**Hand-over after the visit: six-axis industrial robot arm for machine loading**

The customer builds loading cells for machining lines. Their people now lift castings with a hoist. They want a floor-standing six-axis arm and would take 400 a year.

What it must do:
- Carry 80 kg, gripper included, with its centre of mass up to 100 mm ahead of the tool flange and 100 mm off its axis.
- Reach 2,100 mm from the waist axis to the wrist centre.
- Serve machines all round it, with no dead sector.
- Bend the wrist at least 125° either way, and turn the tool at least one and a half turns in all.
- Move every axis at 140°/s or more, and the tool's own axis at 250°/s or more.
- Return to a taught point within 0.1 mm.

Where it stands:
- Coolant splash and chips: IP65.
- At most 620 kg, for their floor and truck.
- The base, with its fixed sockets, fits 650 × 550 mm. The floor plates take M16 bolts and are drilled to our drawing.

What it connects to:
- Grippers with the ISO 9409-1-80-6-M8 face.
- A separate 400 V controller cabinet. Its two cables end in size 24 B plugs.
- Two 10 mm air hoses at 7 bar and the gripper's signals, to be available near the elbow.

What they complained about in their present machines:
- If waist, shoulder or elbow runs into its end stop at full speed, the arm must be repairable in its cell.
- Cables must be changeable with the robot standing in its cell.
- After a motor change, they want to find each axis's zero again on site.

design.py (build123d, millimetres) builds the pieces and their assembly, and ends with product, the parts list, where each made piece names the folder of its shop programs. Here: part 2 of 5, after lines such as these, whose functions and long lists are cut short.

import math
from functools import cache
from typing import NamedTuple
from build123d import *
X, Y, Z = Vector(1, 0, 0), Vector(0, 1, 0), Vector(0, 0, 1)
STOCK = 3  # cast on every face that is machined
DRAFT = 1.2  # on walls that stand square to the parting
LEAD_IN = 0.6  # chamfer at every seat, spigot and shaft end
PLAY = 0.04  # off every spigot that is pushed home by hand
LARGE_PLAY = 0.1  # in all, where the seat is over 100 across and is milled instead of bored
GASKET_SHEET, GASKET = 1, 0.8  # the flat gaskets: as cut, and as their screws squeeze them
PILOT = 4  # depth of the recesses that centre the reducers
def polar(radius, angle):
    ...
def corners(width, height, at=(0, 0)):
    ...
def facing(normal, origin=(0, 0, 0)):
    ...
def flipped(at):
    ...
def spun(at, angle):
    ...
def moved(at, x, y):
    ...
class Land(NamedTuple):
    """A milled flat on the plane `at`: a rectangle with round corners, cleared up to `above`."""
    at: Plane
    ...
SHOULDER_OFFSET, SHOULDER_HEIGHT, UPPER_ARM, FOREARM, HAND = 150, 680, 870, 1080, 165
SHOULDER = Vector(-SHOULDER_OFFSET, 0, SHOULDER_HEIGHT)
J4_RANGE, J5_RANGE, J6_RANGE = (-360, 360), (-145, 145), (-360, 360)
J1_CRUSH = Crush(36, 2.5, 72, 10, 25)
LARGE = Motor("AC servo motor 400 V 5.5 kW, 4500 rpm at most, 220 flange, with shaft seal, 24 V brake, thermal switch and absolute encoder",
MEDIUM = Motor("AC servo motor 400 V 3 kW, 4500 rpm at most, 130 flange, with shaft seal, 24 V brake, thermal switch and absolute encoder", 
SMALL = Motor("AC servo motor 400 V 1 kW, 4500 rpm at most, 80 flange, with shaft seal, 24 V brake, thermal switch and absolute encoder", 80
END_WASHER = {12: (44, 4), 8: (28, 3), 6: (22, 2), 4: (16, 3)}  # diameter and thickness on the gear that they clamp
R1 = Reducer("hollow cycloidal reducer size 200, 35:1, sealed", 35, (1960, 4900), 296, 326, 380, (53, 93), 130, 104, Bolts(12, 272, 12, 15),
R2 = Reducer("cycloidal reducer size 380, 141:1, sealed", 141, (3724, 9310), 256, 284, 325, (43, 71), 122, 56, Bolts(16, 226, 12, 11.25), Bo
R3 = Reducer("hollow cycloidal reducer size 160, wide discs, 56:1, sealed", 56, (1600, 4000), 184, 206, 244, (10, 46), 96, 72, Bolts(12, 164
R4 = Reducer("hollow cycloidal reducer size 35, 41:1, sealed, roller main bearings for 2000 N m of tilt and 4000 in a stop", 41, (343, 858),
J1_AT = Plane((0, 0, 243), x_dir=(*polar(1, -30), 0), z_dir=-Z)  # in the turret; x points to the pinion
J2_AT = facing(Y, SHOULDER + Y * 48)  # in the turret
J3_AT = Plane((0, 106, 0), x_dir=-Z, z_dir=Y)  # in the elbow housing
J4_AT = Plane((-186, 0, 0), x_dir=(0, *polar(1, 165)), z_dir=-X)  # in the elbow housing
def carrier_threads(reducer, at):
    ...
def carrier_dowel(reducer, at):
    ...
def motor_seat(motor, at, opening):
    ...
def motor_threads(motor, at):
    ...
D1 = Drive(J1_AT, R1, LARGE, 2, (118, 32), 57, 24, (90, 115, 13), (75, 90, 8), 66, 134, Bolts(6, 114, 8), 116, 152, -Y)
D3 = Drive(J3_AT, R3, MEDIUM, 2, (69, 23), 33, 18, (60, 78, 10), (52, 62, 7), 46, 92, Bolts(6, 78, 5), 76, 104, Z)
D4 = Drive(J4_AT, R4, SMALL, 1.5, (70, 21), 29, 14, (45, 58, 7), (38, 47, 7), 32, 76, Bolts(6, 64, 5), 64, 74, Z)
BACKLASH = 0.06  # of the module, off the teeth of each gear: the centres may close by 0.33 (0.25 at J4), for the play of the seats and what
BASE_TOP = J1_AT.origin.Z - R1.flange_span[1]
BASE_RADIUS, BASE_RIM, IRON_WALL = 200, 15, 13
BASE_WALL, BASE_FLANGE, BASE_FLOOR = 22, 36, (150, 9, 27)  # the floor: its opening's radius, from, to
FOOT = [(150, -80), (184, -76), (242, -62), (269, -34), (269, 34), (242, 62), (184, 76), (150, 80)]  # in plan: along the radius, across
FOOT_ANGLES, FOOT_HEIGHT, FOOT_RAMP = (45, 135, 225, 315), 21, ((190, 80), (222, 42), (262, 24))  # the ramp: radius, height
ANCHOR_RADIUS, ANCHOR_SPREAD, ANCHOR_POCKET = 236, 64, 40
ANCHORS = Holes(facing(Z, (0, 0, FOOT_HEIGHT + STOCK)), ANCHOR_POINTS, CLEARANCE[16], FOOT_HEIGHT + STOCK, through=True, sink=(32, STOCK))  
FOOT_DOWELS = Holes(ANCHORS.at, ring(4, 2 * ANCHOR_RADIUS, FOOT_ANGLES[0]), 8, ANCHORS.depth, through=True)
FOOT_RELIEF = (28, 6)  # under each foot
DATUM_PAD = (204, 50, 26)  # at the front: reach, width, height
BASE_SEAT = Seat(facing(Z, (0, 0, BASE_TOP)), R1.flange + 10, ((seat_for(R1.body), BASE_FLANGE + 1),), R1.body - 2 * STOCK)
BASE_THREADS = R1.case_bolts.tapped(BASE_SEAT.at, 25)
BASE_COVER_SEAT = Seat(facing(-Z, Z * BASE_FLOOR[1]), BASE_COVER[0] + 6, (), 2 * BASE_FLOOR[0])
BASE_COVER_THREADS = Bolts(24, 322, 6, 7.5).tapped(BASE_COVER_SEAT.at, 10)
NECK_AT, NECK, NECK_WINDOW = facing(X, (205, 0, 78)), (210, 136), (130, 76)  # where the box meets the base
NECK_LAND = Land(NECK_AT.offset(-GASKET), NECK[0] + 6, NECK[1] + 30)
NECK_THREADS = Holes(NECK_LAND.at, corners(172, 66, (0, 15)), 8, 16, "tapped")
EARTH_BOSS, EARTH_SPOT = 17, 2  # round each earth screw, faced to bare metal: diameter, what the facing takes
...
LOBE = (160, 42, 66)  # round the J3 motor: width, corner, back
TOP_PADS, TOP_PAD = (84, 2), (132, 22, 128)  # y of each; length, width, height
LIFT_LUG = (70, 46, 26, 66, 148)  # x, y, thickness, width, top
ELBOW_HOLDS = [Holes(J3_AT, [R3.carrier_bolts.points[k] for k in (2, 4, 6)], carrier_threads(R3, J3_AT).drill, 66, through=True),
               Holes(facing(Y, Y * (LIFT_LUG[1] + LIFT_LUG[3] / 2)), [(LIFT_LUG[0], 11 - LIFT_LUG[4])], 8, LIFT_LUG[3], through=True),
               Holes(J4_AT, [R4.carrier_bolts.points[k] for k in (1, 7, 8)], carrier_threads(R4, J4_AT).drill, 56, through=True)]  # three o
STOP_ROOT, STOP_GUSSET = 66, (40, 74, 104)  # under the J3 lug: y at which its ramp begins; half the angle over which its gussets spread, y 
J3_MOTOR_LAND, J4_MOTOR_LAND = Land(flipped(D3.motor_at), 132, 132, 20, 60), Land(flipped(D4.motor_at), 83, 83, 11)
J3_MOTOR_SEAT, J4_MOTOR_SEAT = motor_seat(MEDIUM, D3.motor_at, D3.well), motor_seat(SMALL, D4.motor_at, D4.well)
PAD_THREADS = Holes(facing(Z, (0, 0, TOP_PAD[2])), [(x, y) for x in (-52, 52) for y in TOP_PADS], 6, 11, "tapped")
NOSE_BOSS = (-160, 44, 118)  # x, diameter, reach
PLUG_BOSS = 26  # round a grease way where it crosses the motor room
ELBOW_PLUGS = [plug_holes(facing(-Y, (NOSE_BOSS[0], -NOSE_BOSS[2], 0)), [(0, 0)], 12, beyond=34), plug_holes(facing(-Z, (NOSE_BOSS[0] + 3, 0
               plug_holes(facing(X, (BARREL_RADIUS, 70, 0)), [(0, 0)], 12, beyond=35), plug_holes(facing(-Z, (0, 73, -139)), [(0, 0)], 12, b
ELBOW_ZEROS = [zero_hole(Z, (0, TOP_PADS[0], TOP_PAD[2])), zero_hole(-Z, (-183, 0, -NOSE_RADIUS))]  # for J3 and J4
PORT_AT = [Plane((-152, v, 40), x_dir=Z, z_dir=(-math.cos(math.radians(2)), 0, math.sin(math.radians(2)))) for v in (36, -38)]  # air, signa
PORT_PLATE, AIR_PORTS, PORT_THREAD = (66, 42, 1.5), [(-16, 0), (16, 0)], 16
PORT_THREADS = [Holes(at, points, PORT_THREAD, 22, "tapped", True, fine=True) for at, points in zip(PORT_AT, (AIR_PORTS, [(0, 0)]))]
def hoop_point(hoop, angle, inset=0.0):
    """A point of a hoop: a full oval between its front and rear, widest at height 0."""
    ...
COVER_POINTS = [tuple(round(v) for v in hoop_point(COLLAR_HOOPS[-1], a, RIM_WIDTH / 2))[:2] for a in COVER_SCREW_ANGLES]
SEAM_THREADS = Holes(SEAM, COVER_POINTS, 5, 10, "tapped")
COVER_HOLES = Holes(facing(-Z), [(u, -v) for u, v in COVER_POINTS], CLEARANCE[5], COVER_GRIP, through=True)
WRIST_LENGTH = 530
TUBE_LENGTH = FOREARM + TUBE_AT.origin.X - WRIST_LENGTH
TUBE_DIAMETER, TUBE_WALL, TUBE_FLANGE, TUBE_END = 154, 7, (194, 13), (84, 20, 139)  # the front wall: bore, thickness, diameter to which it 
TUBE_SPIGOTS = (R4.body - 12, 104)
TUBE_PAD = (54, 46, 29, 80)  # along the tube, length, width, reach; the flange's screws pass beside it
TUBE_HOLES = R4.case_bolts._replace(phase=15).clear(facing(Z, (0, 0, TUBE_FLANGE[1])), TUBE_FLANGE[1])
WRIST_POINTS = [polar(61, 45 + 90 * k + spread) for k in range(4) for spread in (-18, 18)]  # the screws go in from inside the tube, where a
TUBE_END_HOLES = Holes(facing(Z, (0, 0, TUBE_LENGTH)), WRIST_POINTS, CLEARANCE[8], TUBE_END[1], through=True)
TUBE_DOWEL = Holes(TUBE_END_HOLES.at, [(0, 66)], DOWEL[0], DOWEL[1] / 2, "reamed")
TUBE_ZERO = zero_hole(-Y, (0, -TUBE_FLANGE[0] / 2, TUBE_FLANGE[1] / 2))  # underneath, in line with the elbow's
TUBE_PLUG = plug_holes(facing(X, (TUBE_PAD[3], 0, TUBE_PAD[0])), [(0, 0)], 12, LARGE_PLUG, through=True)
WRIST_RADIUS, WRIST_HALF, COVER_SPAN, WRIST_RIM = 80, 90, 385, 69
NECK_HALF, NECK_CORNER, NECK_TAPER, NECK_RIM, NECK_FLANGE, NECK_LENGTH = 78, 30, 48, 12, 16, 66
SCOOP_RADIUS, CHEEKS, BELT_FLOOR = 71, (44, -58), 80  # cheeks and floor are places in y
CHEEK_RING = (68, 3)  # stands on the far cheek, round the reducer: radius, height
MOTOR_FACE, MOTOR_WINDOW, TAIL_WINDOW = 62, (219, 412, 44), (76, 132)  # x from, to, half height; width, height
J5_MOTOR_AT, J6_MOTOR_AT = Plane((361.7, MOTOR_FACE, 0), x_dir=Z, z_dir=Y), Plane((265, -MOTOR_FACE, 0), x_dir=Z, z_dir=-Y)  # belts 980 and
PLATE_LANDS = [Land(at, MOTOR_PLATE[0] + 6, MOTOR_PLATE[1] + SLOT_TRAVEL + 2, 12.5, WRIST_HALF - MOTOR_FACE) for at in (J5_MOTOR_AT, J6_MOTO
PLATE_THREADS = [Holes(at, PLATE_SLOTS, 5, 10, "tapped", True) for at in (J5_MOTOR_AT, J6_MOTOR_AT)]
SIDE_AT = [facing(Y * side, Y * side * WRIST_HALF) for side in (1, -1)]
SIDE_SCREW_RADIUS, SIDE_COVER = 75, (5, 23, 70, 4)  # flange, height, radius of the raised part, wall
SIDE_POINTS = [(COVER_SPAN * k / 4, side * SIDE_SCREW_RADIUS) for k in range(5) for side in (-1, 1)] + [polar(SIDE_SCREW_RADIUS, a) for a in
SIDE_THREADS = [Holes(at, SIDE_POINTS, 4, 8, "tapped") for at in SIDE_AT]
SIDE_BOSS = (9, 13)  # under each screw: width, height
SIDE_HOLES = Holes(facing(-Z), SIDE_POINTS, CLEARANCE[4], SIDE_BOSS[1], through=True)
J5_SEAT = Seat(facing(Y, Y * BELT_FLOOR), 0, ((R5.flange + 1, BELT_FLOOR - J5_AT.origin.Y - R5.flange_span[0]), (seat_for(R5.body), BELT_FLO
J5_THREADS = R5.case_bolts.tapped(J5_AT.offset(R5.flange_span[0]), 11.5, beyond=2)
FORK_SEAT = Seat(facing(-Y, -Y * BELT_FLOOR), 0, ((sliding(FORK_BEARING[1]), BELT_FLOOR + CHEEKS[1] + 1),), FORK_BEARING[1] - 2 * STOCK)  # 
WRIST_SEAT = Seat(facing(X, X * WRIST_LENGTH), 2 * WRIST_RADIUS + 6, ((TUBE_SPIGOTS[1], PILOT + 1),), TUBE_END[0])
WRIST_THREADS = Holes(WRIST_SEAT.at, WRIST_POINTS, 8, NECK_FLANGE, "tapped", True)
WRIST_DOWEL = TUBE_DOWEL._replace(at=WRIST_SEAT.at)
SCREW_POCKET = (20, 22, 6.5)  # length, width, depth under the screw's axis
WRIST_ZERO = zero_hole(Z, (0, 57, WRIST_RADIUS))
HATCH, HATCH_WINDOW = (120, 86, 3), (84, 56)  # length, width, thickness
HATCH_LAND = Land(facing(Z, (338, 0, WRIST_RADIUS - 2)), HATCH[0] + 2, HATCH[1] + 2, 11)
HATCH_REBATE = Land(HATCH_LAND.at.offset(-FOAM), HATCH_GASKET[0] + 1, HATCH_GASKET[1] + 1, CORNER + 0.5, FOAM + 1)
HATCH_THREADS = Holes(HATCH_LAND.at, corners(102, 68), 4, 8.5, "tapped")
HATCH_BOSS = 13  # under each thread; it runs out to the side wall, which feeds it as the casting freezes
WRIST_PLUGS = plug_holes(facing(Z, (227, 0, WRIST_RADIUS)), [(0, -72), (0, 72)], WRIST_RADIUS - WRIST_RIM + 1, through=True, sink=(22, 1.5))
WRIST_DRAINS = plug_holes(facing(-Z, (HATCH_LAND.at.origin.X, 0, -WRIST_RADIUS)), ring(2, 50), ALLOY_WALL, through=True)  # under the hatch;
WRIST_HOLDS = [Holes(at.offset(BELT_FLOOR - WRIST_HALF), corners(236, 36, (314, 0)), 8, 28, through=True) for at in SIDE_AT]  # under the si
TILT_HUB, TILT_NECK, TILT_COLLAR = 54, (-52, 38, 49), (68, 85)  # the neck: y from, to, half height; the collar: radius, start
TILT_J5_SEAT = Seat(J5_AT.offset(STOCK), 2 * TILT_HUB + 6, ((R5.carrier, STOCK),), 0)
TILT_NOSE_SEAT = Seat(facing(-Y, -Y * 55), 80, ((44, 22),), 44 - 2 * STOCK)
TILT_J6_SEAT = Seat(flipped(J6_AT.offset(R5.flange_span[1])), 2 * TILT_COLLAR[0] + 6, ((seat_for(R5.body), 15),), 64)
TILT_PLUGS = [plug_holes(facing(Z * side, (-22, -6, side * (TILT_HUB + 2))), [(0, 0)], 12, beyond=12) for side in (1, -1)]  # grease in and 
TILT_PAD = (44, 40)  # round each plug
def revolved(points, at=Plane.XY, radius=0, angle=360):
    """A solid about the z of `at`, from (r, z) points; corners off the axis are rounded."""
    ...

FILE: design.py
def cylinder(diameter, start, end, at=Plane.XY):
    return Solid.make_cylinder(diameter / 2, abs(end - start), at.offset(min(start, end)))


def cone(at, start, end, diameter, draft=2):
    """A round along the z of `at` that narrows from start to end."""
    way = at.offset(start)
    return Solid.make_cone(diameter / 2, diameter / 2 - abs(end - start) * math.tan(math.radians(draft)), abs(end - start), way if end > start else flipped(way))


def prism(points, height, at=Plane.XY, corner=0, edge=0, draft=DRAFT):
    """A pad that rises from `at` with draft (a negative height goes down), with round corners and a round far edge."""
    with BuildPart() as part:
        with BuildSketch() as outline:
            Polygon(*(points if sum(a[0] * b[1] - a[1] * b[0] for a, b in zip(points, points[1:] + points[:1])) > 0 else points[::-1]), align=None)
            if corner:
                fillet(outline.vertices(), corner)
        extrude(amount=abs(height), taper=draft)
        if edge:
            fillet(part.faces().sort_by(Axis.Z)[-1].edges(), edge)
    return at.location * (part.part if height > 0 else part.part.mirror(Plane.XY))


def parted(points, front, back, corner=0, edge=0, y=0):
    """A pad through (x, z) points that is drafted both ways from a parting plane at y."""
    return [prism(points, y - end, Plane.XZ.offset(-y), corner, edge) for end in (front, back) if end != y]


def roofed(solid, at, pull=Z):
    """The solid behind the plane `at`, drafted both ways along the pull from that plane's origin."""
    for side in (1, -1):
        solid = solid.split(Plane(at.origin, z_dir=at.z_dir + pull * side * math.tan(math.radians(DRAFT))), Keep.BOTTOM)
    return solid


def oval(radius, start, end, at=Plane.XY, span=COVER_SPAN, draft=0):
    """The outline of the wrist's sides, two half rounds `span` apart."""
    with BuildPart() as part:
        with BuildSketch(Plane.XY.offset(start)):
            with Locations((span / 2, 0)):
                SlotCenterToCenter(span, 2 * radius)
        extrude(amount=end - start, taper=draft)
    return at.location * part.part


def drill(*patterns):
    cutters = []
    for holes in patterns:
        over = 1 if holes.through else 0
        steps = [(holes.d, holes.depth + over), (holes.drill, holes.drilled + over)]
        if holes.sink:
            steps.insert(0, holes.sink)
        points, depth = [(0, 1)], -1
        for diameter, to in steps:
            if to > depth:
                points += [(diameter / 2, -depth), (diameter / 2, -to)]
                depth = to
        point = 0.3 * holes.drill * (holes.fine and not holes.through)  # a grease way ends in the drill's point
        cutter = revolved([*points, (0, -depth - point)])
        cutters += [holes.at.location * Pos(*place) * cutter for place in holes.points]
    add(cutters, mode=Mode.SUBTRACT)


def bore(*seats):
    for seat in seats:
        above, depth = seat.above, 0
        mouth = seat.face or seat.steps[0][0] + 2 * LEAD_IN
        points = [(0, above), (mouth / 2, above), (mouth / 2, 0)]
        for diameter, to in seat.steps:
            points += [(diameter / 2 + LEAD_IN, -depth), (diameter / 2, -depth - LEAD_IN), (diameter / 2, -to)]
            depth = to
        add(revolved([*dict.fromkeys(points), (0, -depth)], seat.at), mode=Mode.SUBTRACT)


def cored(seat, below=0, above=2 * STOCK):
    """What the core leaves of a seat: each step less its stock, and the opening down to `below`."""
    points, depth = [(0, above)], -above
    for diameter, to in [*((d - 2 * STOCK, h - STOCK) for d, h in seat.steps), (seat.opening, below)]:
        if to > depth and diameter:
            points += [(diameter / 2, -depth), (diameter / 2, -to)]
            depth = to
    return revolved([*dict.fromkeys(points), (0, -depth)], seat.at)


def mill(*lands):
    for land in lands:
        add(prism(corners(land.width, land.height), land.above, land.at, land.corner, draft=0), mode=Mode.SUBTRACT)


def contour(steps, side, edge=LEAD_IN):
    """The (r, z) points along the outside (side 1) or inside (-1) of a turned piece, with its outer edges chamfered."""
    points, start = [], 0
    radii = [[d / 2 for d in (diameter if isinstance(diameter, tuple) else (diameter, diameter))] for diameter, _ in steps]
    for k, ((first, last), (_, end)) in enumerate(zip(radii, steps)):
        for r, z, way, neighbour in ((first, start, 1, radii[k - 1][1] if k else None), (last, end, -1, radii[k + 1][0] if k + 1 < len(steps) else None)):
            size = edge if neighbour is None else min(edge, side * (r - neighbour) / 2) * (first == last)
            points += [(r - side * size, z), (r, z + way * size)][::way] if size > 0 else [(r, z)]
        start = end
    return list(dict.fromkeys(points))


def turn(piece, edge=LEAD_IN):
    inside = contour(piece.inside, -1, edge) if piece.inside else [(0, 0), (0, piece.length)]
    add(revolved([*contour(piece.outside, 1, edge), *inside[::-1]]))


def key_bar(key, shaft, start, end, play=0.0):
    """A parallel key along +x of a shaft, or with play its keyway in the hub."""
    return Pos(0, 0, start) * Solid.make_box(shaft / 2 + key[1] + 10 * play, key[0] + play, end - start, Plane((0, -(key[0] + play) / 2, 0)))


def tooth_gaps(module, teeth):
    """What the hob takes from a blank: all that lies outside involute teeth of 20 degrees, the first on +x."""
    pitch, base = module * teeth / 2, module * teeth / 2 * math.cos(math.radians(20))
    root, tip = pitch - 1.25 * module, pitch + module + 0.1
    involute = lambda r: math.tan(a := math.acos(min(base / r, 1))) - a
    half = lambda r: math.degrees((math.pi / 2 - BACKLASH) * module / (2 * pitch) + involute(pitch) - involute(r))
    low, step = root + 0.35 * module, 360 / teeth
    edges = []
    for middle in (step * k for k in range(teeth)):
        edges += [Edge.make_three_point_arc(*(polar(r, middle + side * half(r)) for r in (low, pitch, tip))) for side in (-1, 1)]
        edges.append(Edge.make_line(polar(tip, middle - half(tip)), polar(tip, middle + half(tip))))
        edges.append(Edge.make_three_point_arc(polar(low, middle + half(low)), polar(root, middle + step / 2), polar(low, middle + step - half(low))))
    return Face(Wire.make_circle(tip + 2), [Wire(edges)])


def even(rows, count):
    """Rows at even steps, on curves that pass through the given ones and never overshoot them: a loft through uneven sections bulges."""
    steps = [math.dist(a, b) for a, b in zip(rows, rows[1:])]
    rates = [[(v - u) / h for u, v in zip(a, b)] for a, b, h in zip(rows, rows[1:], steps)]
    slopes = [rates[0], *([2 * p * q / (p + q) if p * q > 0 else 0 for p, q in zip(a, b)] for a, b in zip(rates, rates[1:])), rates[-1]]
    out = []
    for i in range(count):
        s, k = i * sum(steps) / (count - 1), 0
        while k < len(steps) - 1 and s > steps[k]:
            s, k = s - steps[k], k + 1
        t, h = s / steps[k], steps[k]
        out.append([(1 + 2 * t) * (1 - t) ** 2 * a + t * (1 - t) ** 2 * h * p + t * t * (3 - 2 * t) * b + t * t * (t - 1) * h * q for a, b, p, q in zip(rows[k], rows[k + 1], slopes[k], slopes[k + 1])])
    return out


def hoop_wire(hoop, inset=0.0):
    halves = []
    for start in (0, 180):
        fine = [hoop_point(hoop, start + k / 2, inset) for k in range(361)]
        run = [0.0]
        for a, b in zip(fine, fine[1:]):
            run.append(run[-1] + (b - a).length)
        spots = [(next(i for i, r in enumerate(run) if r > s) - 1, s) for s in (run[-1] * k / 14 for k in range(1, 14))]
        points = [fine[0], *(fine[i] + (fine[i + 1] - fine[i]) * ((s - run[i]) / (run[i + 1] - run[i])) for i, s in spots), fine[-1]]
        ways = [way.normalized() * (run[-1] / 14) for way in (fine[2] - fine[0], fine[-1] - fine[-3])]
        halves.append(Edge.make_spline(points, ways, parameters=list(range(15)), scale=False))
    return Wire(halves)


def hoop_body(hoops, inset=0.0):
    return Solid.make_loft([hoop_wire(hoop, inset) for hoop in even(hoops, 14)])


def shifted(hoop, along):
    u0, s0, u1, s1, *rest = hoop
    return u0, s0 + along, u1, s1 + along, *rest


# ================================================================ base and connector box
@cache
def base_outside():
    with BuildPart() as foot:
        add(prism(FOOT, FOOT_RAMP[0][1] + 2 * STOCK, Plane.XY.offset(-STOCK), 4, draft=2))
        with BuildSketch(Plane.XZ):
            with BuildLine():
                ThreePointArc(*FOOT_RAMP)
                Polyline(FOOT_RAMP[2], (280, FOOT_HEIGHT), (280, 100), (140, 100), (140, FOOT_RAMP[0][1]), FOOT_RAMP[0])
            make_face()
        extrude(amount=100, both=True, mode=Mode.SUBTRACT)
        add(oval(ANCHOR_POCKET / 2, 0, 50, Plane((ANCHOR_RADIUS, -ANCHOR_SPREAD / 2, ANCHORS.depth), x_dir=Y, z_dir=Z), ANCHOR_SPREAD, -5), mode=Mode.SUBTRACT)
        add(revolved([(0, -STOCK - 1), (FOOT_RELIEF[0] / 2 + 1, -STOCK - 1), (FOOT_RELIEF[0] / 2, FOOT_RELIEF[1]), (0, FOOT_RELIEF[1])], facing(Z, X * ANCHOR_RADIUS)), mode=Mode.SUBTRACT)
    with BuildPart() as part:
        add(revolved([(0, -STOCK), (BASE_RADIUS, -STOCK), (BASE_RADIUS - 0.5, BASE_RIM), (BASE_RADIUS - 2, BASE_RIM + 1.5), (R1.flange / 2 + 0.5, BASE_TOP + STOCK), (0, BASE_TOP + STOCK)]))
        add([Rot(0, 0, angle) * foot.part for angle in FOOT_ANGLES])
        reach, width, height = DATUM_PAD
        add(prism(corners(40, width, (20 - reach, 0)), height + STOCK, Plane.XY.offset(-STOCK), 5, 2))
        add(prism(corners(90, NECK[0], (NECK_AT.origin.X + 2 * STOCK - 45, 0)), NECK_AT.origin.Z + NECK[1] / 2 + STOCK, Plane.XY.offset(-STOCK), 8, draft=1))
    return part.part


@cache
def base_rooms():
    under, inside, (opening, low, high) = BASE_TOP - BASE_FLANGE, BASE_RADIUS - BASE_WALL, BASE_FLOOR
    with BuildPart() as part:
        add(revolved([(0, -20), (inside - 2, -20), (inside - 4, low - STOCK), (opening, low - STOCK), (opening, high), (inside - 3, high), (inside - 8, under), (0, under + 6)], radius=3))
        add(cored(BASE_SEAT, BASE_FLANGE + 5, 20))
        add(prism(corners(*NECK_WINDOW), 90, NECK_AT.offset(-65), 14, draft=0))
        add(oval(EARTH_BOSS / 2, -26, 2 * STOCK + GASKET, spun(moved(BASE_EARTH.at, *BASE_EARTH.points[0]), 180), 20), mode=Mode.SUBTRACT)
        width, height, thickness = CLAMP_BOSS
        add(prism(corners(width, height, (0, 16 - height / 2)), -thickness, BASE_CLAMP_THREADS.at, 6, draft=0), mode=Mode.SUBTRACT)
    return part.part


def make_base():
    with BuildPart() as part:
        add(base_outside())
        add(base_rooms(), mode=Mode.SUBTRACT)
        split(bisect_by=Plane.XY)
        bore(BASE_SEAT, BASE_COVER_SEAT)
        mill(NECK_LAND)
        drill(BASE_THREADS, ANCHORS, FOOT_DOWELS, NECK_THREADS, BASE_COVER_THREADS, BASE_EARTH, BASE_CLAMP_THREADS, BASE_ZERO)
    return part.part


@cache
def stop_block_outline():
    with BuildSketch() as outline:
        Polygon(*((x, -y) for x, y in STOP_BLOCK), *STOP_BLOCK[::-1], align=None)
        Circle(STOP_BORE / 2, mode=Mode.SUBTRACT)
        fillet(outline.vertices(), 4)
    return outline.face()


def make_stop_block():
    with BuildPart() as part:
        extrude(stop_block_outline(), STOP_HEIGHT, Z)
        with BuildSketch():
            with Locations((ROD_RADIUS, 0)):
                RectangleRounded(*STOP_WINDOW, STOP_CORNER)
        extrude(amount=STOP_HEIGHT, mode=Mode.SUBTRACT)
        with BuildSketch(STOP_LEDGE_AT):
            Rectangle(ROD_RADIUS, STOP_WINDOW[1], align=(Align.MIN, Align.CENTER))
        extrude(amount=STOP_HEIGHT, mode=Mode.SUBTRACT)
        drill(STOP_HOLES, STOP_PIN_HOLES, *ROD_HOLES)
    return part.part


@cache
def slider_outline():
    """About the rod; the tongue stands on the side of the J1 axis."""
    half, top = SLIDER[0] / 2, STOP_HEIGHT - ROD_HEIGHT
    with BuildSketch() as outline:
        Polygon((-half, -SLIDER[1]), (half, -SLIDER[1]), (half, top), (TONGUE[0] - half, top), (TONGUE[0] - half, top + TONGUE[1]), (-half, top + TONGUE[1]), align=None)
        fillet(outline.vertices(), 3)
    return outline.face()


def make_stop_slider():
    with BuildPart() as part:
        extrude(slider_outline(), SLIDER[2] / 2, Z, both=True)
        for at in (Plane.XY, Plane.XY.rotated((0, 180, 0))):
            with BuildSketch(moved(at, 0, STOP_HEIGHT - ROD_HEIGHT).offset(TONGUE[2] / 2)):
                Rectangle(SLIDER[0], TONGUE[1], align=(Align.CENTER, Align.MIN))
            extrude(amount=SLIDER[2], mode=Mode.SUBTRACT)
        drill(SLIDER_HOLE)
    return part.part


def make_stop_rod():
    with BuildPart() as part:
        turn(STOP_ROD, ROD_EDGE)
    return part.part


@cache
def make_crush_tube(tube):
    with BuildPart() as part:
        turn(tube.blank, 0.3)
        drill(tube.bores)
        if tube is J1_CRUSH:
            drill(SET_THREAD)
    return part.part


def box_body(wall=0.0):
    rows = BOX_ROWS if not wall else [(NECK_AT.origin.X + BOX_HOLES.depth, *BOX_ROWS[1][1:]), *((x + wall / 2, *rest) for x, *rest in BOX_ROWS[2:-1]), (PANEL_AT.origin.X - PANEL_THREADS.drilled - wall, *BOX_ROWS[-1][1:])]
    with BuildPart() as part:
        for x, half, z0, z1 in rows:
            with BuildSketch(facing(X, (x, 0, (z0 + z1) / 2))):
                RectangleRounded(2 * (half - wall), z1 - z0 - 2 * wall, 12 - wall)
        loft(ruled=True)
    return part.part


@cache
def box_outside():
    with BuildPart() as part:
        add(box_body())
        add(prism(corners(PANEL[0] + 2, PANEL[1] + 2), 14, PANEL_AT.offset(STOCK - 14), 10))
        add(prism(corners(LID[0], LID[1]), 14, LID_AT.offset(STOCK - 14), 10, draft=0))
    return part.part


@cache
def box_rooms():
    with BuildPart() as part:
        add(box_body(BOX_WALL))
        add([cylinder(16, -LID_THREADS.drilled - 5, 0, moved(LID_AT, *point)) for point in LID_THREADS.points], mode=Mode.SUBTRACT)
        add(cylinder(EARTH_BOSS, 0, -20, EARTH_THREAD.at), mode=Mode.SUBTRACT)
        add(prism(corners(*NECK_WINDOW), 40, NECK_AT.offset(-22), 14, draft=0))
        add(prism(corners(*PANEL_WINDOW), 45, PANEL_AT.offset(-22), 10, draft=0))
        add(prism(corners(*LID_WINDOW), 36, LID_AT.offset(-18), 10, draft=0))
    return part.part


def make_connector_box():
    with BuildPart() as part:
        add(box_outside())
        add(box_rooms(), mode=Mode.SUBTRACT)
        mill(*BOX_LANDS)
        drill(BOX_HOLES, PANEL_THREADS, LID_THREADS, EARTH_THREAD)
    return part.part


@cache
def lid_casting():
    width, length, height, wall = LID
    with BuildPart() as pocket:
        add(prism(corners(width - 2 * wall - 4, LID_WINDOW[1]), height - wall + STOCK + 1, Plane.XY.offset(-STOCK - 1), 10, 3, 3))
        add([revolved([(0, 0), (5, 0), (6, -12), (0, -12)], moved(BOARD_THREADS.at, *point)) for point in BOARD_THREADS.points], mode=Mode.SUBTRACT)
        add([oval(7.5, 0, height + STOCK + 2, spun(moved(Plane.XY.offset(-STOCK - 2), x, 0), 180 * (x < 0)), 10, -1) for x, y in LID_HOLES.points if abs(y) < 1], mode=Mode.SUBTRACT)
    with BuildPart() as part:
        add(prism(corners(width, length), height + STOCK, Plane.XY.offset(-STOCK), 10, 4, 2))
        add(pocket.part, mode=Mode.SUBTRACT)
    return part.part


def make_battery_lid():
    with BuildPart() as part:
        add(lid_casting())
        split(bisect_by=Plane.XY)
        drill(LID_HOLES, BOARD_THREADS)
    return part.part


# ================================================================ turret
def stop_lug_outline():
    """The lug round the front J2 stop, as (x, z) points."""
    angle, inner, outer, tip, root = STOP_LUG
    return [(p.X, p.Z) for p in (about_y(SHOULDER, angle).from_local_coords((r, 0, t)) for r, t in ((inner, 0), (outer, 0), (outer, tip), (inner, root)))]


def keel():
    """Leads the force of either J2 stop into the shelf's walls."""
    (inner, outer), (front, back) = KEEL, KEEL_SPAN
    bar = revolved(corners(outer - inner, back - front, ((inner + outer) / 2, (front + back) / 2)), Plane(SHOULDER, x_dir=X, z_dir=Y), 2, 120)
    return bar.split(J2_CUP_AT[0], Keep.BOTTOM).split(J2_CUP_AT[1], Keep.BOTTOM)


def stop_pocket():
    """The striker's way through the lug, up to the front cup's seat."""
    (inner, outer, floor), back = STOP_POCKET, KEEL_SPAN[1] + 5
    way = revolved(corners(outer - inner, back - floor, ((inner + outer) / 2, (floor + back) / 2)), Plane(SHOULDER, x_dir=-Z, z_dir=Y), 4, 50)
    return way.split(J2_CUP_AT[0], Keep.TOP)


def dog():
    """The J1 dog, and the boss that ties it to hub and skirt."""
    (thickness, reach), (width, top) = DOG, DOG_BOSS
    at, root = spun(Plane.XY.offset(DISC_BOTTOM - APRON[2]), STOP_ANGLE + 180), HUB_RADIUS - 12
    with BuildPart() as part:
        with BuildSketch(at):
            with Locations((DOG_RADIUS, DOG_CROWN - thickness / 2)):
                Circle(DOG_CROWN)
            with Locations((DOG_RADIUS, thickness / 2 - DOG_CROWN)):
                Circle(DOG_CROWN, mode=Mode.INTERSECT)
            Polygon((DOG_RADIUS, -width), (reach, -width), (reach, width), (DOG_RADIUS, width), align=None, mode=Mode.INTERSECT)
            Polygon((root, -thickness / 2), (DOG_RADIUS, -thickness / 2), (DOG_RADIUS, thickness / 2), (root, thickness / 2), align=None)
        extrude(amount=top - at.origin.Z)
        add(prism(corners(DISC_RADIUS - 6 - root, width, ((DISC_RADIUS - 6 + root) / 2, 0)), top - DISC_BOTTOM - 2, at.offset(APRON[2] + 2), draft=0))
    return part.part

@cache
def turret_outside():
    boss_at = facing(Y, SHOULDER)
    lean = math.tan(math.radians(DRAFT))
    boss_back = J2_PILOT.at.origin.Y + STOCK
    with BuildPart() as disc:
        add(revolved([(0, DISC_BOTTOM), (DISC_RADIUS - 1, DISC_BOTTOM), (DISC_RADIUS - 1, DISC_STEP), (DISC_RADIUS, DISC_STEP + 1), (DISC_RADIUS, DISC_TOP - 0.3), (0, DISC_TOP - 0.3)]))
        fillet(disc.faces().sort_by(Axis.Z)[-1].edges(), DISC_EDGE)
        for side in (1, -1):
            split(bisect_by=Plane((0, 0, DISC_TOP - 0.5), x_dir=X, z_dir=(0, *polar(1, 90 + side * DISC_DRAFT))), keep=Keep.BOTTOM)
    with BuildPart() as shelf:
        add(parted(SHELF, 0, SHELF_BACK, 10, 5))
        add(cone(boss_at, -1, 200, 2 * SHELF_CLEAR - 2, -1), mode=Mode.SUBTRACT)
    with BuildPart() as pedestal:
        add(parted(PEDESTAL, PEDESTAL_FRONT, PEDESTAL_BACK, 8, 5))
        add(cylinder(2 * (DISC_RADIUS - 9), 0, 500), mode=Mode.INTERSECT)
    with BuildPart() as rib:
        x0, x1, foot_y, foot_z, head_y, head_z = RIB
        add(prism([(x0 - 2, 335), (x1 + 2, 335), (x1 + 2, head_z), (x0 - 2, head_z)], BOSS_FRONT + 10 - foot_y, Plane.XZ.offset(-BOSS_FRONT - 10), 6, 3))
        split(bisect_by=Plane((0, foot_y, foot_z), x_dir=X, z_dir=(0, foot_z - head_z, head_y - foot_y)), keep=Keep.BOTTOM)
    with BuildPart() as part:
        add(disc.part)
        add(revolved([(0, D1.pilot.at.origin.Z - STOCK), (HUB_RADIUS, D1.pilot.at.origin.Z - STOCK), (HUB_RADIUS, DISC_BOTTOM + 5), (0, DISC_BOTTOM + 5)]))
        start, angle, depth = APRON
        add(revolved(corners(IRON_WALL - 1, depth + 4, (DISC_RADIUS - IRON_WALL / 2, DISC_BOTTOM + 2 - depth / 2)), spun(Plane.XY, start), 2, angle))
        add(dog())
        add(parted(LEG, BOSS_FRONT + 0.5, LEG_BACK, 14, 5))
        add(revolved([(0, BOSS_FRONT), (BOSS_RADIUS + BOSS_FRONT * lean - 3, BOSS_FRONT), (BOSS_RADIUS + BOSS_FRONT * lean, BOSS_FRONT + 3), (BOSS_RADIUS, 0), (BOSS_RADIUS - boss_back * lean, boss_back), (0, boss_back)], boss_at))
        add([shelf.part, rib.part])
        add(pedestal.part)
        size, thickness, corner = MOTOR_PAD
        add(prism(corners(size, size), -thickness - STOCK, J1_MOTOR_LAND.at.offset(STOCK), corner, draft=0))
        x0, x1, reach, top = LOW_RIB
        add(prism([(x0, 335), (x1, 335), (x1, top), (x0, top)], BOSS_FRONT + 5 - reach, Plane.XZ.offset(-BOSS_FRONT - 5), 6, 3))
        add(prism(corners(JIG_PAD.width, JIG_PAD.height), 22, JIG_PAD.at.offset(-22), 12, 3, 3))
        add(parted(CLAMP_LUG, *CLAMP_LUG_SPAN, 10, 4))
        angle, length, width, radius = CROWN_PAD
        crown = about_y(SHOULDER, angle)
        add(parted([(p.X, p.Z) for p in (crown.from_local_coords((r, 0, t)) for r, t in corners(40, length, (radius - 20, 0)))], -12, width - 12, 9, 4))
        add(revolved([(0, -30), (EYE_BOSS[0] / 2 + 3, -30), (EYE_BOSS[0] / 2, -2), (EYE_BOSS[0] / 2 - 2, 0), (0, 0)], EYE_THREAD.at))
        start, end, inner, outer, front, back = CROWN_RIB
        add(revolved(corners(outer - inner, back - front, ((inner + outer) / 2, (front + back) / 2)), Plane(SHOULDER, x_dir=about_y(SHOULDER, end).x_dir, z_dir=Y), 4, end - start))
        add(prism(stop_lug_outline(), STOP_LUG_SPAN[0] - STOP_LUG_SPAN[1], Plane.XZ.offset(-STOP_LUG_SPAN[0]), 14, 5, 0))
        add(stop_pocket(), mode=Mode.SUBTRACT)
        add(keel())
        add(prism(corners(BRACKET_LAND.width - 8, BRACKET_LAND.height - 6), 14, BRACKET_LAND.at.offset(STOCK - 14), 8, draft=0))
        add(revolved([(0, BOSS_FRONT - 5), (BOSS_RECESS + 1, BOSS_FRONT - 5), (BOSS_RECESS - 1, J2_MOTOR_AT.origin.Y - STOCK), (0, J2_MOTOR_AT.origin.Y - STOCK)], boss_at), mode=Mode.SUBTRACT)
    return part.part


def drive_room(drive, above=2 * STOCK):
    """The core of a hollow axis: gear room, bearing seat and the pinion's well."""
    at, motor = drive.at, drive.motor
    with BuildPart() as part:
        add(cored(drive.pilot, PILOT + drive.room_depth - STOCK, above))
        boss, floor = drive.bearing_seat.face / 2 - 1, 1 - drive.room_depth
        add(revolved([(boss, -drive.start), (drive.room / 2, -drive.start), (drive.room / 2, floor), (boss, floor)], at))
        add(cored(drive.bearing_seat, drive.motor_depth - drive.room_depth + 2 * STOCK))
        add(cylinder(drive.well, -drive.start + 5, -drive.motor_depth, moved(at, drive.distance, 0)))
        add(cylinder(END_WASHER[motor.end_screw][0] + 4, -drive.start + motor.end_screw + 10, -drive.start, moved(at, drive.distance, 0)))
        add(cored(motor_seat(motor, drive.motor_at, drive.well), 10, above))
    return part.part


@cache
def turret_rooms():
    """Gear room and the hollow under the disc; the leg's pocket; the room behind the J2 motor."""
    wall, plate = IRON_WALL, DISC_TOP - 18
    hub = D1.room / 2 + wall
    with BuildPart() as raised:
        add(prism([(PEDESTAL[0][0] + 2 * wall, PEDESTAL_FRONT + wall), (PEDESTAL[1][0] - wall - 3, PEDESTAL_FRONT + wall), (PEDESTAL[1][0] - wall - 3, PEDESTAL_BACK - wall), (PEDESTAL[0][0] + 2 * wall, PEDESTAL_BACK - wall)], PEDESTAL_ROOF - 300, Plane.XY.offset(300), 8, draft=0))
    with BuildPart() as hollow:
        add(raised.part & revolved(corners(DISC_RADIUS - 22 - hub - 1, 100, ((DISC_RADIUS - 22 + hub + 1) / 2, 330))))
        add(revolved([(HUB_RADIUS + 1, DISC_BOTTOM - 8), (DISC_RADIUS - wall, DISC_BOTTOM - 8), (DISC_RADIUS - wall, plate - 6), (DISC_RADIUS - wall - 6, plate), (hub + 5, plate), (hub, plate - 5), (hub, 292), (HUB_RADIUS + 1, 272)]))
        add(cylinder(D1.well + 2 * wall, -D1.start + 38, -D1.motor_depth, moved(J1_AT, D1.distance, 0)), mode=Mode.SUBTRACT)
        add(dog(), mode=Mode.SUBTRACT)
    with BuildPart() as gears:
        add(drive_room(D1, 20))
        add(raised.part & revolved(corners(D1.room / 2 - 74, 100, (D1.room / 4 + 35, 330))))
    with BuildPart() as leg:
        add(prism(LEG_ROOM, BOSS_FRONT + wall - SHELF_BACK - 25, Plane.XZ.offset(-BOSS_FRONT - wall), 12, draft=0))
        add(cylinder(2 * (SHELF_CLEAR + SHELF_ROOF), LEG_BACK - wall, 200, facing(Y, SHOULDER)), mode=Mode.SUBTRACT)
        add(prism(stop_lug_outline(), STOP_LUG_SPAN[0] - SHELF_BACK - 30, Plane.XZ.offset(-STOP_LUG_SPAN[0]), 14, 0, 0), mode=Mode.SUBTRACT)
        add(keel(), mode=Mode.SUBTRACT)
        add(cored(JIG_SEAT, 40, 20))
    with BuildPart() as shoulder:
        add(cored(J2_MOTOR_SEAT, J2_AT.origin.Y - J2_FLOOR - J2_MOTOR_AT.origin.Y, 25))
        add(cored(J2_PILOT, J2_FLOOR + 10, 25))
    return [hollow.part, gears.part, leg.part, shoulder.part]


def make_turret():
    with BuildPart() as part:
        add(turret_outside())
        for room in turret_rooms():
            add(room, mode=Mode.SUBTRACT)
        bore(J1_PILOT, D1.bearing_seat, J1_MOTOR_SEAT, J2_MOTOR_SEAT, J2_PILOT, JIG_SEAT)
        mill(J1_MOTOR_LAND, BRACKET_LAND)
        drill(carrier_threads(R1, J1_AT), carrier_dowel(R1, J1_AT), carrier_threads(R2, J2_AT), carrier_dowel(R2, J2_AT))
        drill(motor_threads(LARGE, D1.motor_at), motor_threads(LARGE, J2_MOTOR_AT), JIG_THREADS, BRACKET_THREADS, EYE_THREAD, *J2_CUP_THREADS, *TURRET_PLUGS, TURRET_DRAINS, LUG_HOLES, *TURRET_ZEROS)
    return part.part


# ================================================================ upper arm
def arm_body(wall=0.0):
    """Eight-sided sections with round corners, drafted from the parting."""
    wires = []
    for z, half, front, back in even(ARM_ROWS, 22):
        half, front, back, cut = half - wall, front + wall, back - wall, ARM_CHAMFER - 0.6 * wall
        side = [(half - cut - 2, front), (half - 0.025 * (ARM_PARTING - front - cut), front + cut), (half, ARM_PARTING), (half - 0.025 * (back - cut + 4 - ARM_PARTING), back - cut + 4), (half - cut + 2, back)]
        side = side[:2] + side[3:] if wall else side
        with BuildSketch() as section:
            Polygon(*side, *((-x, y) for x, y in side[::-1]), align=None)
            fillet([v for v in section.vertices() if abs(v.Y - ARM_PARTING) > 0.01], 8)
        wires.append(Pos(0, 0, z) * section.sketch.wire())
    return Solid.make_loft(wires)


def radial_outline(angle, inner, outer, width, centre=(0, 0)):
    """A block on a radius about a y axis, as (x, z) points."""
    at = about_y((centre[0], 0, centre[1]), angle)
    return [(p.X, p.Z) for p in (at.from_local_coords((r, 0, t)) for r, t in corners(outer - inner, width, ((inner + outer) / 2, 0)))]


@cache
def arm_outside():
    lean = math.tan(math.radians(DRAFT))
    with BuildPart() as part:
        add(arm_body())
        for (radius, back, _), seat, cut in ((LOW_HUB, ARM_J2_SEAT, 17), (TOP_HUB, ARM_J3_SEAT, 1)):
            front = seat.at.origin.Y - STOCK
            points = [(0, front), (radius - lean * (ARM_PARTING - front), front), (radius, ARM_PARTING), (radius - lean * (back - cut - ARM_PARTING), back - cut), (radius - cut - 2, back + STOCK), (0, back + STOCK)]
            add(revolved(points, facing(Y, (0, 0, seat.at.origin.Z))))
        half, inner, outer, crown = J2_STRIKER
        add(prism([polar(inner, 90 + half), polar(inner, 90 - half), polar(outer, 90 - half), (0, crown), polar(outer, 90 + half)], 135 - J2_STRIKER_FRONT, Plane.XZ.offset(-135), 8, 4, 2) - cone(facing(Y), ARM_J2_SEAT.at.origin.Y - 0.5, 0, 2 * LOW_HUB[0] + 5, -1))
        add(parted(BOTTOM_LUG, *BOTTOM_LUG_SPAN, 14, 5, ARM_PARTING))
        add(parted(radial_outline(*HOLDING_LUG, (0, UPPER_ARM)), *HOLDING_LUG_SPAN, 10, 3, ARM_PARTING))
        angle, inner, outer, width, front = J3_STRIKER
        for start, reach, face in ((inner - 16, outer + 1, ARM_J3_SEAT.at.origin.Y + 1), (inner, outer, J3_STOP[4] + 3)):
            add(prism(radial_outline(angle, start, reach, width + 2 * (reach - outer), (0, UPPER_ARM)), ARM_PARTING - face, Plane.XZ.offset(-ARM_PARTING), 5, 2))
        web = prism(radial_outline(angle, inner, outer - 2, width, (0, UPPER_ARM)), J3_STOP[4] + 6 - front, Plane.XZ.offset(-J3_STOP[4] - 6))
        add(web.split(J3_CUP_AT[0], Keep.BOTTOM).split(J3_CUP_AT[1], Keep.BOTTOM))
        add(revolved([(0, -20), (17, -20), (14, 0), (0, 0)], ARM_EYE_THREAD.at))
    return part.part


@cache
def arm_room():
    with BuildPart() as part:
        add(arm_body(ARM_WALL))
        for (radius, back, opening), seat in ((LOW_HUB, ARM_J2_SEAT), (TOP_HUB, ARM_J3_SEAT)):
            at, deep = facing(Y, (0, 0, seat.at.origin.Z)), seat.at.origin.Y + seat.steps[0][1] - 2
            add(cylinder(2 * radius - 2, seat.at.origin.Y, deep, at), mode=Mode.SUBTRACT)
            add(cylinder(2 * opening + 34, back - 16, back + 30, at), mode=Mode.SUBTRACT)
            add(revolved([(0, seat.at.origin.Y - 25), (seat.opening / 2, seat.at.origin.Y - 25), (seat.opening / 2, deep - 3), (radius - ARM_WALL - 1, deep + 6), (radius - ARM_WALL - 1, back - 32), (opening, back - 17), (opening, back + 25), (0, back + 25)], at))
        add(cone(ARM_EYE_THREAD.at, 0, -ARM_EYE_THREAD.drilled - 6, 30), mode=Mode.SUBTRACT)
        add(oval(EARTH_BOSS / 2, -ARM_EARTH.drilled - 5, 0, spun(moved(ARM_EARTH.at, *ARM_EARTH.points[0]), 180), 40), mode=Mode.SUBTRACT)
    return part.part


def make_upper_arm():
    with BuildPart() as part:
        add(arm_outside())
        add(arm_room(), mode=Mode.SUBTRACT)
        bore(ARM_J2_SEAT, ARM_J3_SEAT, LOW_COVER_SEAT, TOP_COVER_SEAT)
        drill(ARM_J2_THREADS, ARM_J3_THREADS, LOW_COVER_THREADS, TOP_COVER_THREADS, ARM_EYE_THREAD, *ARM_LUG_HOLES, STRIKER_THREAD, ARM_EARTH, *J3_CUP_THREADS, *ARM_ZEROS)
        mill(HOLDING_LUG_LAND)
    return part.part


@cache
def top_cover_casting():
    diameter, height, wall = TOP_COVER
    with BuildPart() as part:
        add(revolved([(0, height - wall), (TOP_HUB[2] - 5, height - wall), (TOP_HUB[2] - 1, -STOCK), (diameter / 2, -STOCK), (diameter / 2 - 0.5, height - 2), (diameter / 2 - 2.5, height), (0, height)]))
        angle, radius, width = COVER_EAR
        add(prism(corners(radius - TOP_HUB[2] - 6, width, ((radius + TOP_HUB[2] + 6) / 2, 0)), height + STOCK - 1, spun(Plane.XY.offset(-STOCK), -angle), 7, 2, 2))
    return part.part


def make_elbow_cover():
    with BuildPart() as part:
        add(top_cover_casting())
        split(bisect_by=Plane.XY)
        drill(TOP_COVER_HOLES)
    return part.part


# ================================================================ elbow housing and ribbed cover
def lobe(wall=0.0):
    """The bulge round the J3 motor, drafted downward."""
    width, corner, back = LOBE
    return prism(corners(width - 2 * wall, 130 - wall, (0, back - 65 - wall / 2)), D3.motor_at.origin.Z - width / 2 + wall + 2, Plane.XY, corner - wall, corner - wall - 12)


def nose_blend(collar):
    """Runs the snout into the collar, and dies away where both meet the barrel."""
    (length, height, angle, sunk), sections = NOSE_BLEND, []
    for share in (k / 8 for k in range(-8, 9)):
        out, size = Vector(0, *polar(1, 180 + angle * share)), 1 - 0.8 * share ** 6
        root = min((point for point, _ in collar.find_intersection_points(Axis(out * (NOSE_RADIUS - 3), X))), key=lambda point: point.X)
        toe, core = root - X * length * size - out * sunk, root + X * height * size - out * 5
        rim = collar.closest_points(root + (out + X / 5) * height * size)[0] + (X * 2 - out) * sunk
        sections.append(Wire([Edge.make_bezier(toe, root + (out - X) * 2, rim), Edge.make_line(rim, core), Edge.make_line(core, toe)]))
    return Solid.make_loft(sections)


@cache
def elbow_outside():
    face = D3.pilot.at.origin.Y + STOCK
    nose = -D4.pilot.at.origin.X + STOCK
    collar = roofed(SEAM.location * hoop_body(COLLAR_HOOPS), flipped(SEAM.offset(COLLAR_HOOPS[0][1] + 0.3)))
    with BuildPart() as part:
        add(collar)
        barrel = revolved([(0, -130), (BARREL_RADIUS, -130), (BARREL_RADIUS, face - 22), (R3.flange / 2, face - 16), (R3.flange / 2, face + 4), (0, face + 4)], facing(Y))
        add(roofed(barrel, facing(Y, Y * (face + 2))).split(SEAM.offset(-20), Keep.BOTTOM))
        snout = revolved([(0, 40), (NOSE_RADIUS - 3, 40), (NOSE_RADIUS - 3, nose - 16), (NOSE_RADIUS, nose - 12), (NOSE_RADIUS, nose + 4), (0, nose + 4)], facing(-X))
        add(roofed(snout, facing(-X, X * (-nose - 2))).split(SEAM.offset(-12), Keep.BOTTOM))
        add(lobe().split(SEAM.offset(-25), Keep.BOTTOM))
        bulge = cylinder(D3.well + 2 * ALLOY_WALL, -50, 0, moved(J3_AT, D3.distance, 0))
        add(roofed(bulge, facing(Y, Y * (J3_AT.origin.Y - D3.start + 16))))
        length, width, height = TOP_PAD
        add([prism(corners(length, width + 2, (0, y)), height - 80, Plane.XY.offset(80), width / 2, 2) for y in TOP_PADS])
        x, y, thickness, width, top = LIFT_LUG
        add(prism(corners(thickness, width, (x, y)), top - 60, Plane.XY.offset(60), 8, 5))
        add(revolved([(0, 70), (NOSE_BOSS[1] / 2 + 3, 70), (NOSE_BOSS[1] / 2, NOSE_BOSS[2] - 3), (NOSE_BOSS[1] / 2 - 3, NOSE_BOSS[2]), (0, NOSE_BOSS[2])], facing(-Y, X * NOSE_BOSS[0])))
        add(cone(ELBOW_PLUGS[3].at, -22, 0, PLUG_BOSS))
        (angle, half, inner, outer, back), (spread, front, rear), root = J3_STOP, STOP_GUSSET, BARREL_RADIUS - 6
        stop_at, shoulder = Plane((0, 0, 0), x_dir=about_y((0, 0, 0), angle + half).x_dir, z_dir=Y), face - STOCK - 2
        add(revolved([(root, STOP_ROOT), (outer, shoulder), (outer, back), (inner, back), (inner, shoulder), (root, shoulder)], stop_at, 1.5, 2 * half))
        gusset = [polar(root, angle - spread), polar(outer - 5, angle - half), polar(outer - 5, angle + half), polar(root, angle + spread), polar(root - 4, angle)]
        add(prism(gusset, rear - front, Plane.XZ.offset(-rear), draft=0))
        add(nose_blend(collar))
    return part.part


def blind_room(radius, start, end, at):
    return revolved([(0, start), (radius, start), (radius, end - ROOM_CHAMFER), (radius - ROOM_CHAMFER, end), (0, end)], at)


@cache
def elbow_rooms():
    """The room under the cover, and the gear rooms of J3 and J4."""
    wall = ALLOY_WALL
    with BuildPart() as room:
        add(SEAM.location * hoop_body([shifted(COLLAR_HOOPS[0], wall), shifted(COLLAR_HOOPS[1], wall / 2), *COLLAR_HOOPS[2:-1], shifted(COLLAR_HOOPS[-1], 20)], RIM_WIDTH))
        add(blind_room(BARREL_RADIUS - wall - 4, -130, J3_AT.origin.Y - D3.start, facing(Y)).split(SEAM.offset(-24), Keep.BOTTOM))
        add(blind_room(NOSE_RADIUS - NOSE_WALL - 3, 40, -J4_AT.origin.X - D4.start, facing(-X)).split(SEAM.offset(-22), Keep.BOTTOM))
        add(lobe(wall).split(SEAM.offset(-20), Keep.BOTTOM))
        for drive, land in ((D3, J3_MOTOR_LAND), (D4, J4_MOTOR_LAND)):
            outer, beside = drive.reducer.carrier / 2, moved(drive.at, drive.distance, 0)
            add(revolved([(0, 0), (outer, 0), (outer, -drive.start), (drive.room / 2 + wall, -drive.start - 10), (drive.room / 2 + wall, -drive.room_depth - 5), (drive.bearing[1] / 2 + wall, -drive.room_depth - 8), (drive.bearing[1] / 2 + wall, -drive.sleeve_depth - 4), (0, -drive.sleeve_depth - 4)], drive.at), mode=Mode.SUBTRACT)
            add(cylinder(drive.well + 2 * wall, 0, -drive.motor_depth, beside), mode=Mode.SUBTRACT)
            add(prism(corners(land.width - 2, land.height - 2), -2.5 * drive.motor.bolts.size - 6, land.at.offset(STOCK), land.corner - 1, draft=0), mode=Mode.SUBTRACT)
        add([cylinder(PLUG_BOSS, 0, -plug.drilled - 4, plug.at) for plug in ELBOW_PLUGS], mode=Mode.SUBTRACT)
        add([cylinder(16, -22, 0, moved(PAD_THREADS.at, *point)) for point in PAD_THREADS.points], mode=Mode.SUBTRACT)
    return [room.part, drive_room(D3, 12), drive_room(D4, 12)]


def make_elbow_housing():
    with BuildPart() as part:
        add(elbow_outside())
        for room in elbow_rooms():
            add(room, mode=Mode.SUBTRACT)
        split(bisect_by=SEAM, keep=Keep.BOTTOM)
        bore(D3.pilot._replace(face=J3_FACE), D3.bearing_seat, D4.pilot._replace(face=J4_FACE), D4.bearing_seat, J3_MOTOR_SEAT, J4_MOTOR_SEAT)
        mill(J3_MOTOR_LAND, J4_MOTOR_LAND)
        drill(carrier_threads(R3, J3_AT), carrier_dowel(R3, J3_AT), carrier_threads(R4, J4_AT), carrier_dowel(R4, J4_AT))
        drill(motor_threads(MEDIUM, D3.motor_at), motor_threads(SMALL, D4.motor_at), SEAM_THREADS, PAD_THREADS, *ELBOW_PLUGS, *ELBOW_HOLDS, *ELBOW_ZEROS)
    return part.part


def cover_facet():
    """The flat end that carries the ribs; x runs from its front to its rear."""
    u0, s0, u1, s1, top, bottom, _ = COVER_HOOPS[-1]
    return Plane(((u0 + u1) / 2, (top + bottom) / 2, (s0 + s1) / 2), x_dir=(u1 - u0, 0, s1 - s0), z_dir=(s0 - s1, 0, u1 - u0))


def cover_ribs(under=0):
    """The ribs on that end, or the flutes that core them out, so far under their skin."""
    count, pitch, width, height = COVER_RIBS
    length, width, less = COVER_HOOPS[-1][4] - COVER_HOOPS[-1][5], width - under, 2 * under
    return [prism(corners(width + 3, length - less - 6 - 15 * abs(k - count // 2) ** 2, (pitch * (k - count // 2), 0)), height + 1, cover_facet().offset(-1 - under), width / 2, draft=38) for k in range(count)]


def groove(point, radius, start):
    """The way of one cover screw and its driver: a round-bottomed channel that opens outward."""
    out = hoop_point(COLLAR_HOOPS[-1], COVER_SCREW_ANGLES[COVER_POINTS.index(point)]) - Vector(*point, STOCK)
    at = Plane((*point, start), x_dir=out, z_dir=Z)
    return oval(radius, 0, 190, at, 30, -DRAFT)


@cache
def cover_room():
    wall = COVER_WALL
    with BuildPart() as room:
        add(hoop_body([shifted(COVER_HOOPS[0], -2), COVER_HOOPS[1], shifted(COVER_HOOPS[2], -1), *COVER_CROWN], wall))
        add(cover_ribs(wall))
        for point in COVER_POINTS:
            add(groove(point, 5.5 + wall, -10), mode=Mode.SUBTRACT)
        for at in PORT_AT:
            add(prism(corners(PORT_PLATE[0] + 30, PORT_PLATE[1] + 6, (-8, 0)), -13, at, 4, draft=0), mode=Mode.SUBTRACT)
    return room.part


@cache
def cover_outside():
    with BuildPart() as part:
        add(hoop_body(COVER_HOOPS))
        add(cover_ribs())
        for at in PORT_AT:
            add(prism(corners(PORT_PLATE[0] + 16, PORT_PLATE[1] + 6, (-5, 0)), -18, at, 4, draft=0).split(Plane.XY.offset(-STOCK)))
        add([cone(facing(Z, (*point, 0)), 0, COVER_GRIP + 1, COVER_SEAT) for point in COVER_POINTS])
        add([groove(point, 5.5, COVER_GRIP) for point in COVER_POINTS], mode=Mode.SUBTRACT)
    return part.part


def make_ribbed_cover():
    with BuildPart() as part:
        add(cover_outside())
        add(cover_room(), mode=Mode.SUBTRACT)
        split(bisect_by=Plane.XY)
        drill(COVER_HOLES, *PORT_THREADS)
    return part.part


# ================================================================ forearm tube and wrist
@cache
def tube_outside():
    r, (flange, thickness), end = TUBE_DIAMETER / 2, TUBE_FLANGE, TUBE_LENGTH + PILOT + STOCK
    with BuildPart() as part:
        tube = revolved([(0, -20), (flange / 2 + STOCK, -20), (flange / 2 + STOCK, thickness + STOCK - 1), (r, thickness + STOCK + 1.8), (r, end + 10), (0, end + 10)])
        add(roofed(roofed(tube, Plane.XY.offset(end + 1.5), X), facing(-Z, -Z * (PILOT + STOCK + 1.5)), X))
        along, length, width, reach = TUBE_PAD
        add(prism(corners(width + 1, length + 1), 12, facing(X, (reach - 12, 0, along)), 12, 1.5, 3))
    return part.part


@cache
def tube_room():
    r, hole, wall = TUBE_DIAMETER / 2 - TUBE_WALL, TUBE_END[0] / 2, TUBE_LENGTH - TUBE_END[1] - STOCK
    return revolved([(0, -40), (r, -40), (r, wall), (hole, wall), (hole, TUBE_LENGTH + 40), (0, TUBE_LENGTH + 40)])


def tube_turned():
    """The two ends as they are turned, (r, z) from the bore outward."""
    (flange, thickness), c = TUBE_FLANGE, LEAD_IN
    rear, front = (TUBE_SPIGOTS[0] - PLAY) / 2, (TUBE_SPIGOTS[1] - LARGE_PLAY) / 2
    r = TUBE_DIAMETER / 2
    return ([(0, -PILOT), (rear - c, -PILOT), (rear, c - PILOT), (rear, 0), (flange / 2 - c, 0), (flange / 2, c), (flange / 2, thickness + STOCK + 2)],
            [(0, TUBE_LENGTH + PILOT), (front - c, TUBE_LENGTH + PILOT), (front, TUBE_LENGTH + PILOT - c), (front, TUBE_LENGTH), (r + 1, TUBE_LENGTH)],
            [(r + 1, thickness + STOCK + 2), (r + 1, thickness), (flange / 2, thickness)])

def make_forearm_tube():
    rear, front, shoulder = tube_turned()
    with BuildPart() as part:
        add(tube_outside())
        add(tube_room(), mode=Mode.SUBTRACT)
        add(revolved([*rear, (rear[-1][0], front[-1][1]), *front[::-1]]), mode=Mode.INTERSECT)
        add(revolved([*shoulder[:2], (TUBE_FLANGE[0], shoulder[1][1]), (TUBE_FLANGE[0], shoulder[0][1])]), mode=Mode.SUBTRACT)
        add(cylinder(TUBE_END[2], TUBE_LENGTH / 2, TUBE_LENGTH - TUBE_END[1]), mode=Mode.SUBTRACT)
        drill(TUBE_HOLES, TUBE_END_HOLES, TUBE_DOWEL, TUBE_PLUG, TUBE_ZERO)
    return part.part


def scoop(side, radius):
    """The room that the J6 housing needs at the end of its swing, above (side 1) or below the fork."""
    along = Vector(polar(1, 180 - J5_RANGE[1])[0], 0, side * polar(1, 180 - J5_RANGE[1])[1])
    flare = 1.5
    with BuildPart() as part:
        with BuildSketch(Plane(along * -150, x_dir=Y * side, z_dir=along)):
            with BuildLine():
                arc = CenterArc((0, 0), radius, 180 + flare, 180 - 2 * flare)
                wide = radius + 200 * math.tan(math.radians(flare))
                Polyline(arc @ 1, (wide, 200), (-wide, 200), arc @ 0)
            make_face()
        extrude(amount=520)
    return part.part


@cache
def wrist_outside():
    r, half, lean = WRIST_RADIUS, NECK_HALF + 4, math.tan(math.radians(DRAFT))
    with BuildPart() as neck:
        with BuildSketch(facing(X, X * COVER_SPAN)) as section:
            Polygon((-half, 0), (lean * r - half, -r), (half - lean * r, -r), (half, 0), (half - lean * r, r), (lean * r - half, r), align=None)
            fillet([v for v in section.vertices() if abs(v.Y) > 1], NECK_CORNER)
        extrude(amount=WRIST_LENGTH + 10 - COVER_SPAN)
        add(revolved([(0, COVER_SPAN - 5), (r + 34, COVER_SPAN - 5), (r + 34, WRIST_LENGTH - NECK_TAPER - 30), (r - 2, WRIST_LENGTH - NECK_RIM), (r - 2, WRIST_LENGTH + 8), (0, WRIST_LENGTH + 8)], facing(X)), mode=Mode.INTERSECT)
    with BuildPart() as part:
        add(oval(r, -WRIST_HALF - STOCK, WRIST_HALF + STOCK, Plane.XZ))
        add(roofed(neck.part, WRIST_SEAT.at.offset(STOCK + 1.5)))
        add([scoop(side, SCOOP_RADIUS) for side in (1, -1)], mode=Mode.SUBTRACT)
        for inner, (radius, height) in zip(CHEEKS, (CHEEK_RING, (r - 6, 0))):
            side, face = math.copysign(1, inner), abs(inner) - 1
            step = [(radius, face), (radius + 1, face + 1 + height), (r - 4, face + 1.5 + height)] if height else [(r - 5, face)]
            cheek = revolved([(0, face), *step, (r - 0.5, face + 4.5 + height), (r - 0.5, BELT_FLOOR), (0, BELT_FLOOR)], facing(Y * side))
            add(roofed(cheek, facing(-Y * side, Y * inner)))
    return part.part


@cache
def wrist_room():
    wall, (start, end, half) = ALLOY_WALL, MOTOR_WINDOW
    ledge = MOTOR_FACE - PLATE_THREADS[0].depth
    with BuildPart() as part:
        add(prism(corners(2 * ledge, 2 * (WRIST_RADIUS - wall)), WRIST_LENGTH - NECK_LENGTH - 130, facing(X, X * 130), 12, draft=0))
        add([scoop(side, SCOOP_RADIUS + wall) for side in (1, -1)], mode=Mode.SUBTRACT)
        add(prism(corners(end - start, 2 * half, ((start + end) / 2, 0)), 2 * WRIST_HALF, Plane.XZ.offset(-WRIST_HALF), 8, draft=0))
        for at in SIDE_AT:
            add(oval(WRIST_RIM, BELT_FLOOR - WRIST_HALF, 25, at))
            add(oval(WRIST_RIM - 0.5, MOTOR_FACE + STOCK - WRIST_HALF, 0, at) & prism(corners(300, 200, (start + 140, 0)), 200, Plane.XZ.offset(-100), draft=0))
        for at in (J5_MOTOR_AT, J6_MOTOR_AT):
            add(prism(corners(*TAIL_WINDOW[::-1]), -30, at.offset(-MOTOR_FACE - ledge + 5), 12, draft=0))
        add(cored(J5_SEAT, 45))
        add(cored(FORK_SEAT, 30))
        add(cored(WRIST_SEAT, 90, 30))
        add([oval(HATCH_BOSS / 2, -HATCH_THREADS.drilled - 4, 0, spun(moved(HATCH_LAND.at, x, y), math.copysign(90, y)), ledge - abs(y)) for x, y in HATCH_THREADS.points], mode=Mode.SUBTRACT)
        add(prism(corners(*HATCH_WINDOW), 40, HATCH_LAND.at.offset(-20), 10, draft=0))
    return part.part


def screw_pockets():
    """Where the screws from the tube come out of the neck's flange: milled from both sides, and open toward the corner."""
    length, width, under = SCREW_POCKET
    middle = WRIST_LENGTH - NECK_FLANGE - length / 2
    return [Land(facing(Y * math.copysign(1, y), (middle, y - math.copysign(under, y), z + math.copysign(10, z))), length, width + 20, 6.2, WRIST_HALF - abs(y) + under) for y, z in WRIST_POINTS]


def make_wrist_housing():
    with BuildPart() as part:
        add(wrist_outside())
        add(wrist_room(), mode=Mode.SUBTRACT)
        for at in SIDE_AT:
            split(bisect_by=at, keep=Keep.BOTTOM)
        bore(J5_SEAT, FORK_SEAT, WRIST_SEAT)
        mill(*PLATE_LANDS, HATCH_LAND, HATCH_REBATE, *screw_pockets())
        drill(*SIDE_THREADS, *PLATE_THREADS, J5_THREADS, WRIST_THREADS, WRIST_DOWEL, HATCH_THREADS, WRIST_PLUGS, WRIST_DRAINS, *WRIST_HOLDS, WRIST_ZERO)
    return part.part


@cache
def side_cover_casting():
    flange, height, raised, wall = SIDE_COVER
    with BuildPart() as dome:
        add(oval(raised, flange - 1, height, draft=3))
        fillet(dome.faces().sort_by(Axis.Z)[-1].edges(), 3)
    with BuildPart() as part:
        add(oval(WRIST_RADIUS, -STOCK, flange, draft=2))
        add(dome.part)
        inward = [Vector(min(max(x, 0), COVER_SPAN) - x, -y) for x, y in SIDE_POINTS]
        add([oval(SIDE_BOSS[0] / 2, flange - 1, SIDE_BOSS[1], Plane((*point, 0), x_dir=way, z_dir=Z), 6, 2) for point, way in zip(SIDE_POINTS, inward)])
        add(oval(raised - wall, -STOCK - 1, height - wall, draft=3), mode=Mode.SUBTRACT)
    return part.part


def make_side_cover():
    with BuildPart() as part:
        add(side_cover_casting())
        split(bisect_by=Plane.XY)
        drill(SIDE_HOLES)
    return part.part


@cache
def tilt_outside():
    (near, far, half), (radius, start) = TILT_NECK, TILT_COLLAR
    face, nose, front = TILT_J5_SEAT.at.origin.Y + STOCK, TILT_NOSE_SEAT.at.origin.Y - STOCK, -TILT_J6_SEAT.at.origin.X + STOCK
    with BuildPart() as part:
        hub = revolved([(0, nose - 3), (35, nose - 3), (38, near + 0.5), (TILT_HUB - 4, near + 2.5), (TILT_HUB, near + 6), (TILT_HUB, face + 3), (0, face + 3)], facing(Y))
        add(roofed(roofed(hub, facing(Y, Y * (face + 1.2))), facing(-Y, Y * (nose - 1))))
        add([prism(corners(start + 6, far - near, (-start / 2 - 3, (near + far) / 2)), side * half, Plane.XY, 0, 7) for side in (1, -1)])
        collar = revolved([(0, start - 8), (radius - 5, start + 1), (radius, start + 6), (radius, front + 4), (0, front + 4)], facing(-X))
        add(roofed(collar, facing(-X, X * (-front - 1.5))))
        add([prism(corners(*TILT_PAD), 15, plug.at.offset(-15), 6, 2, 3) for plug in TILT_PLUGS])
    return part.part
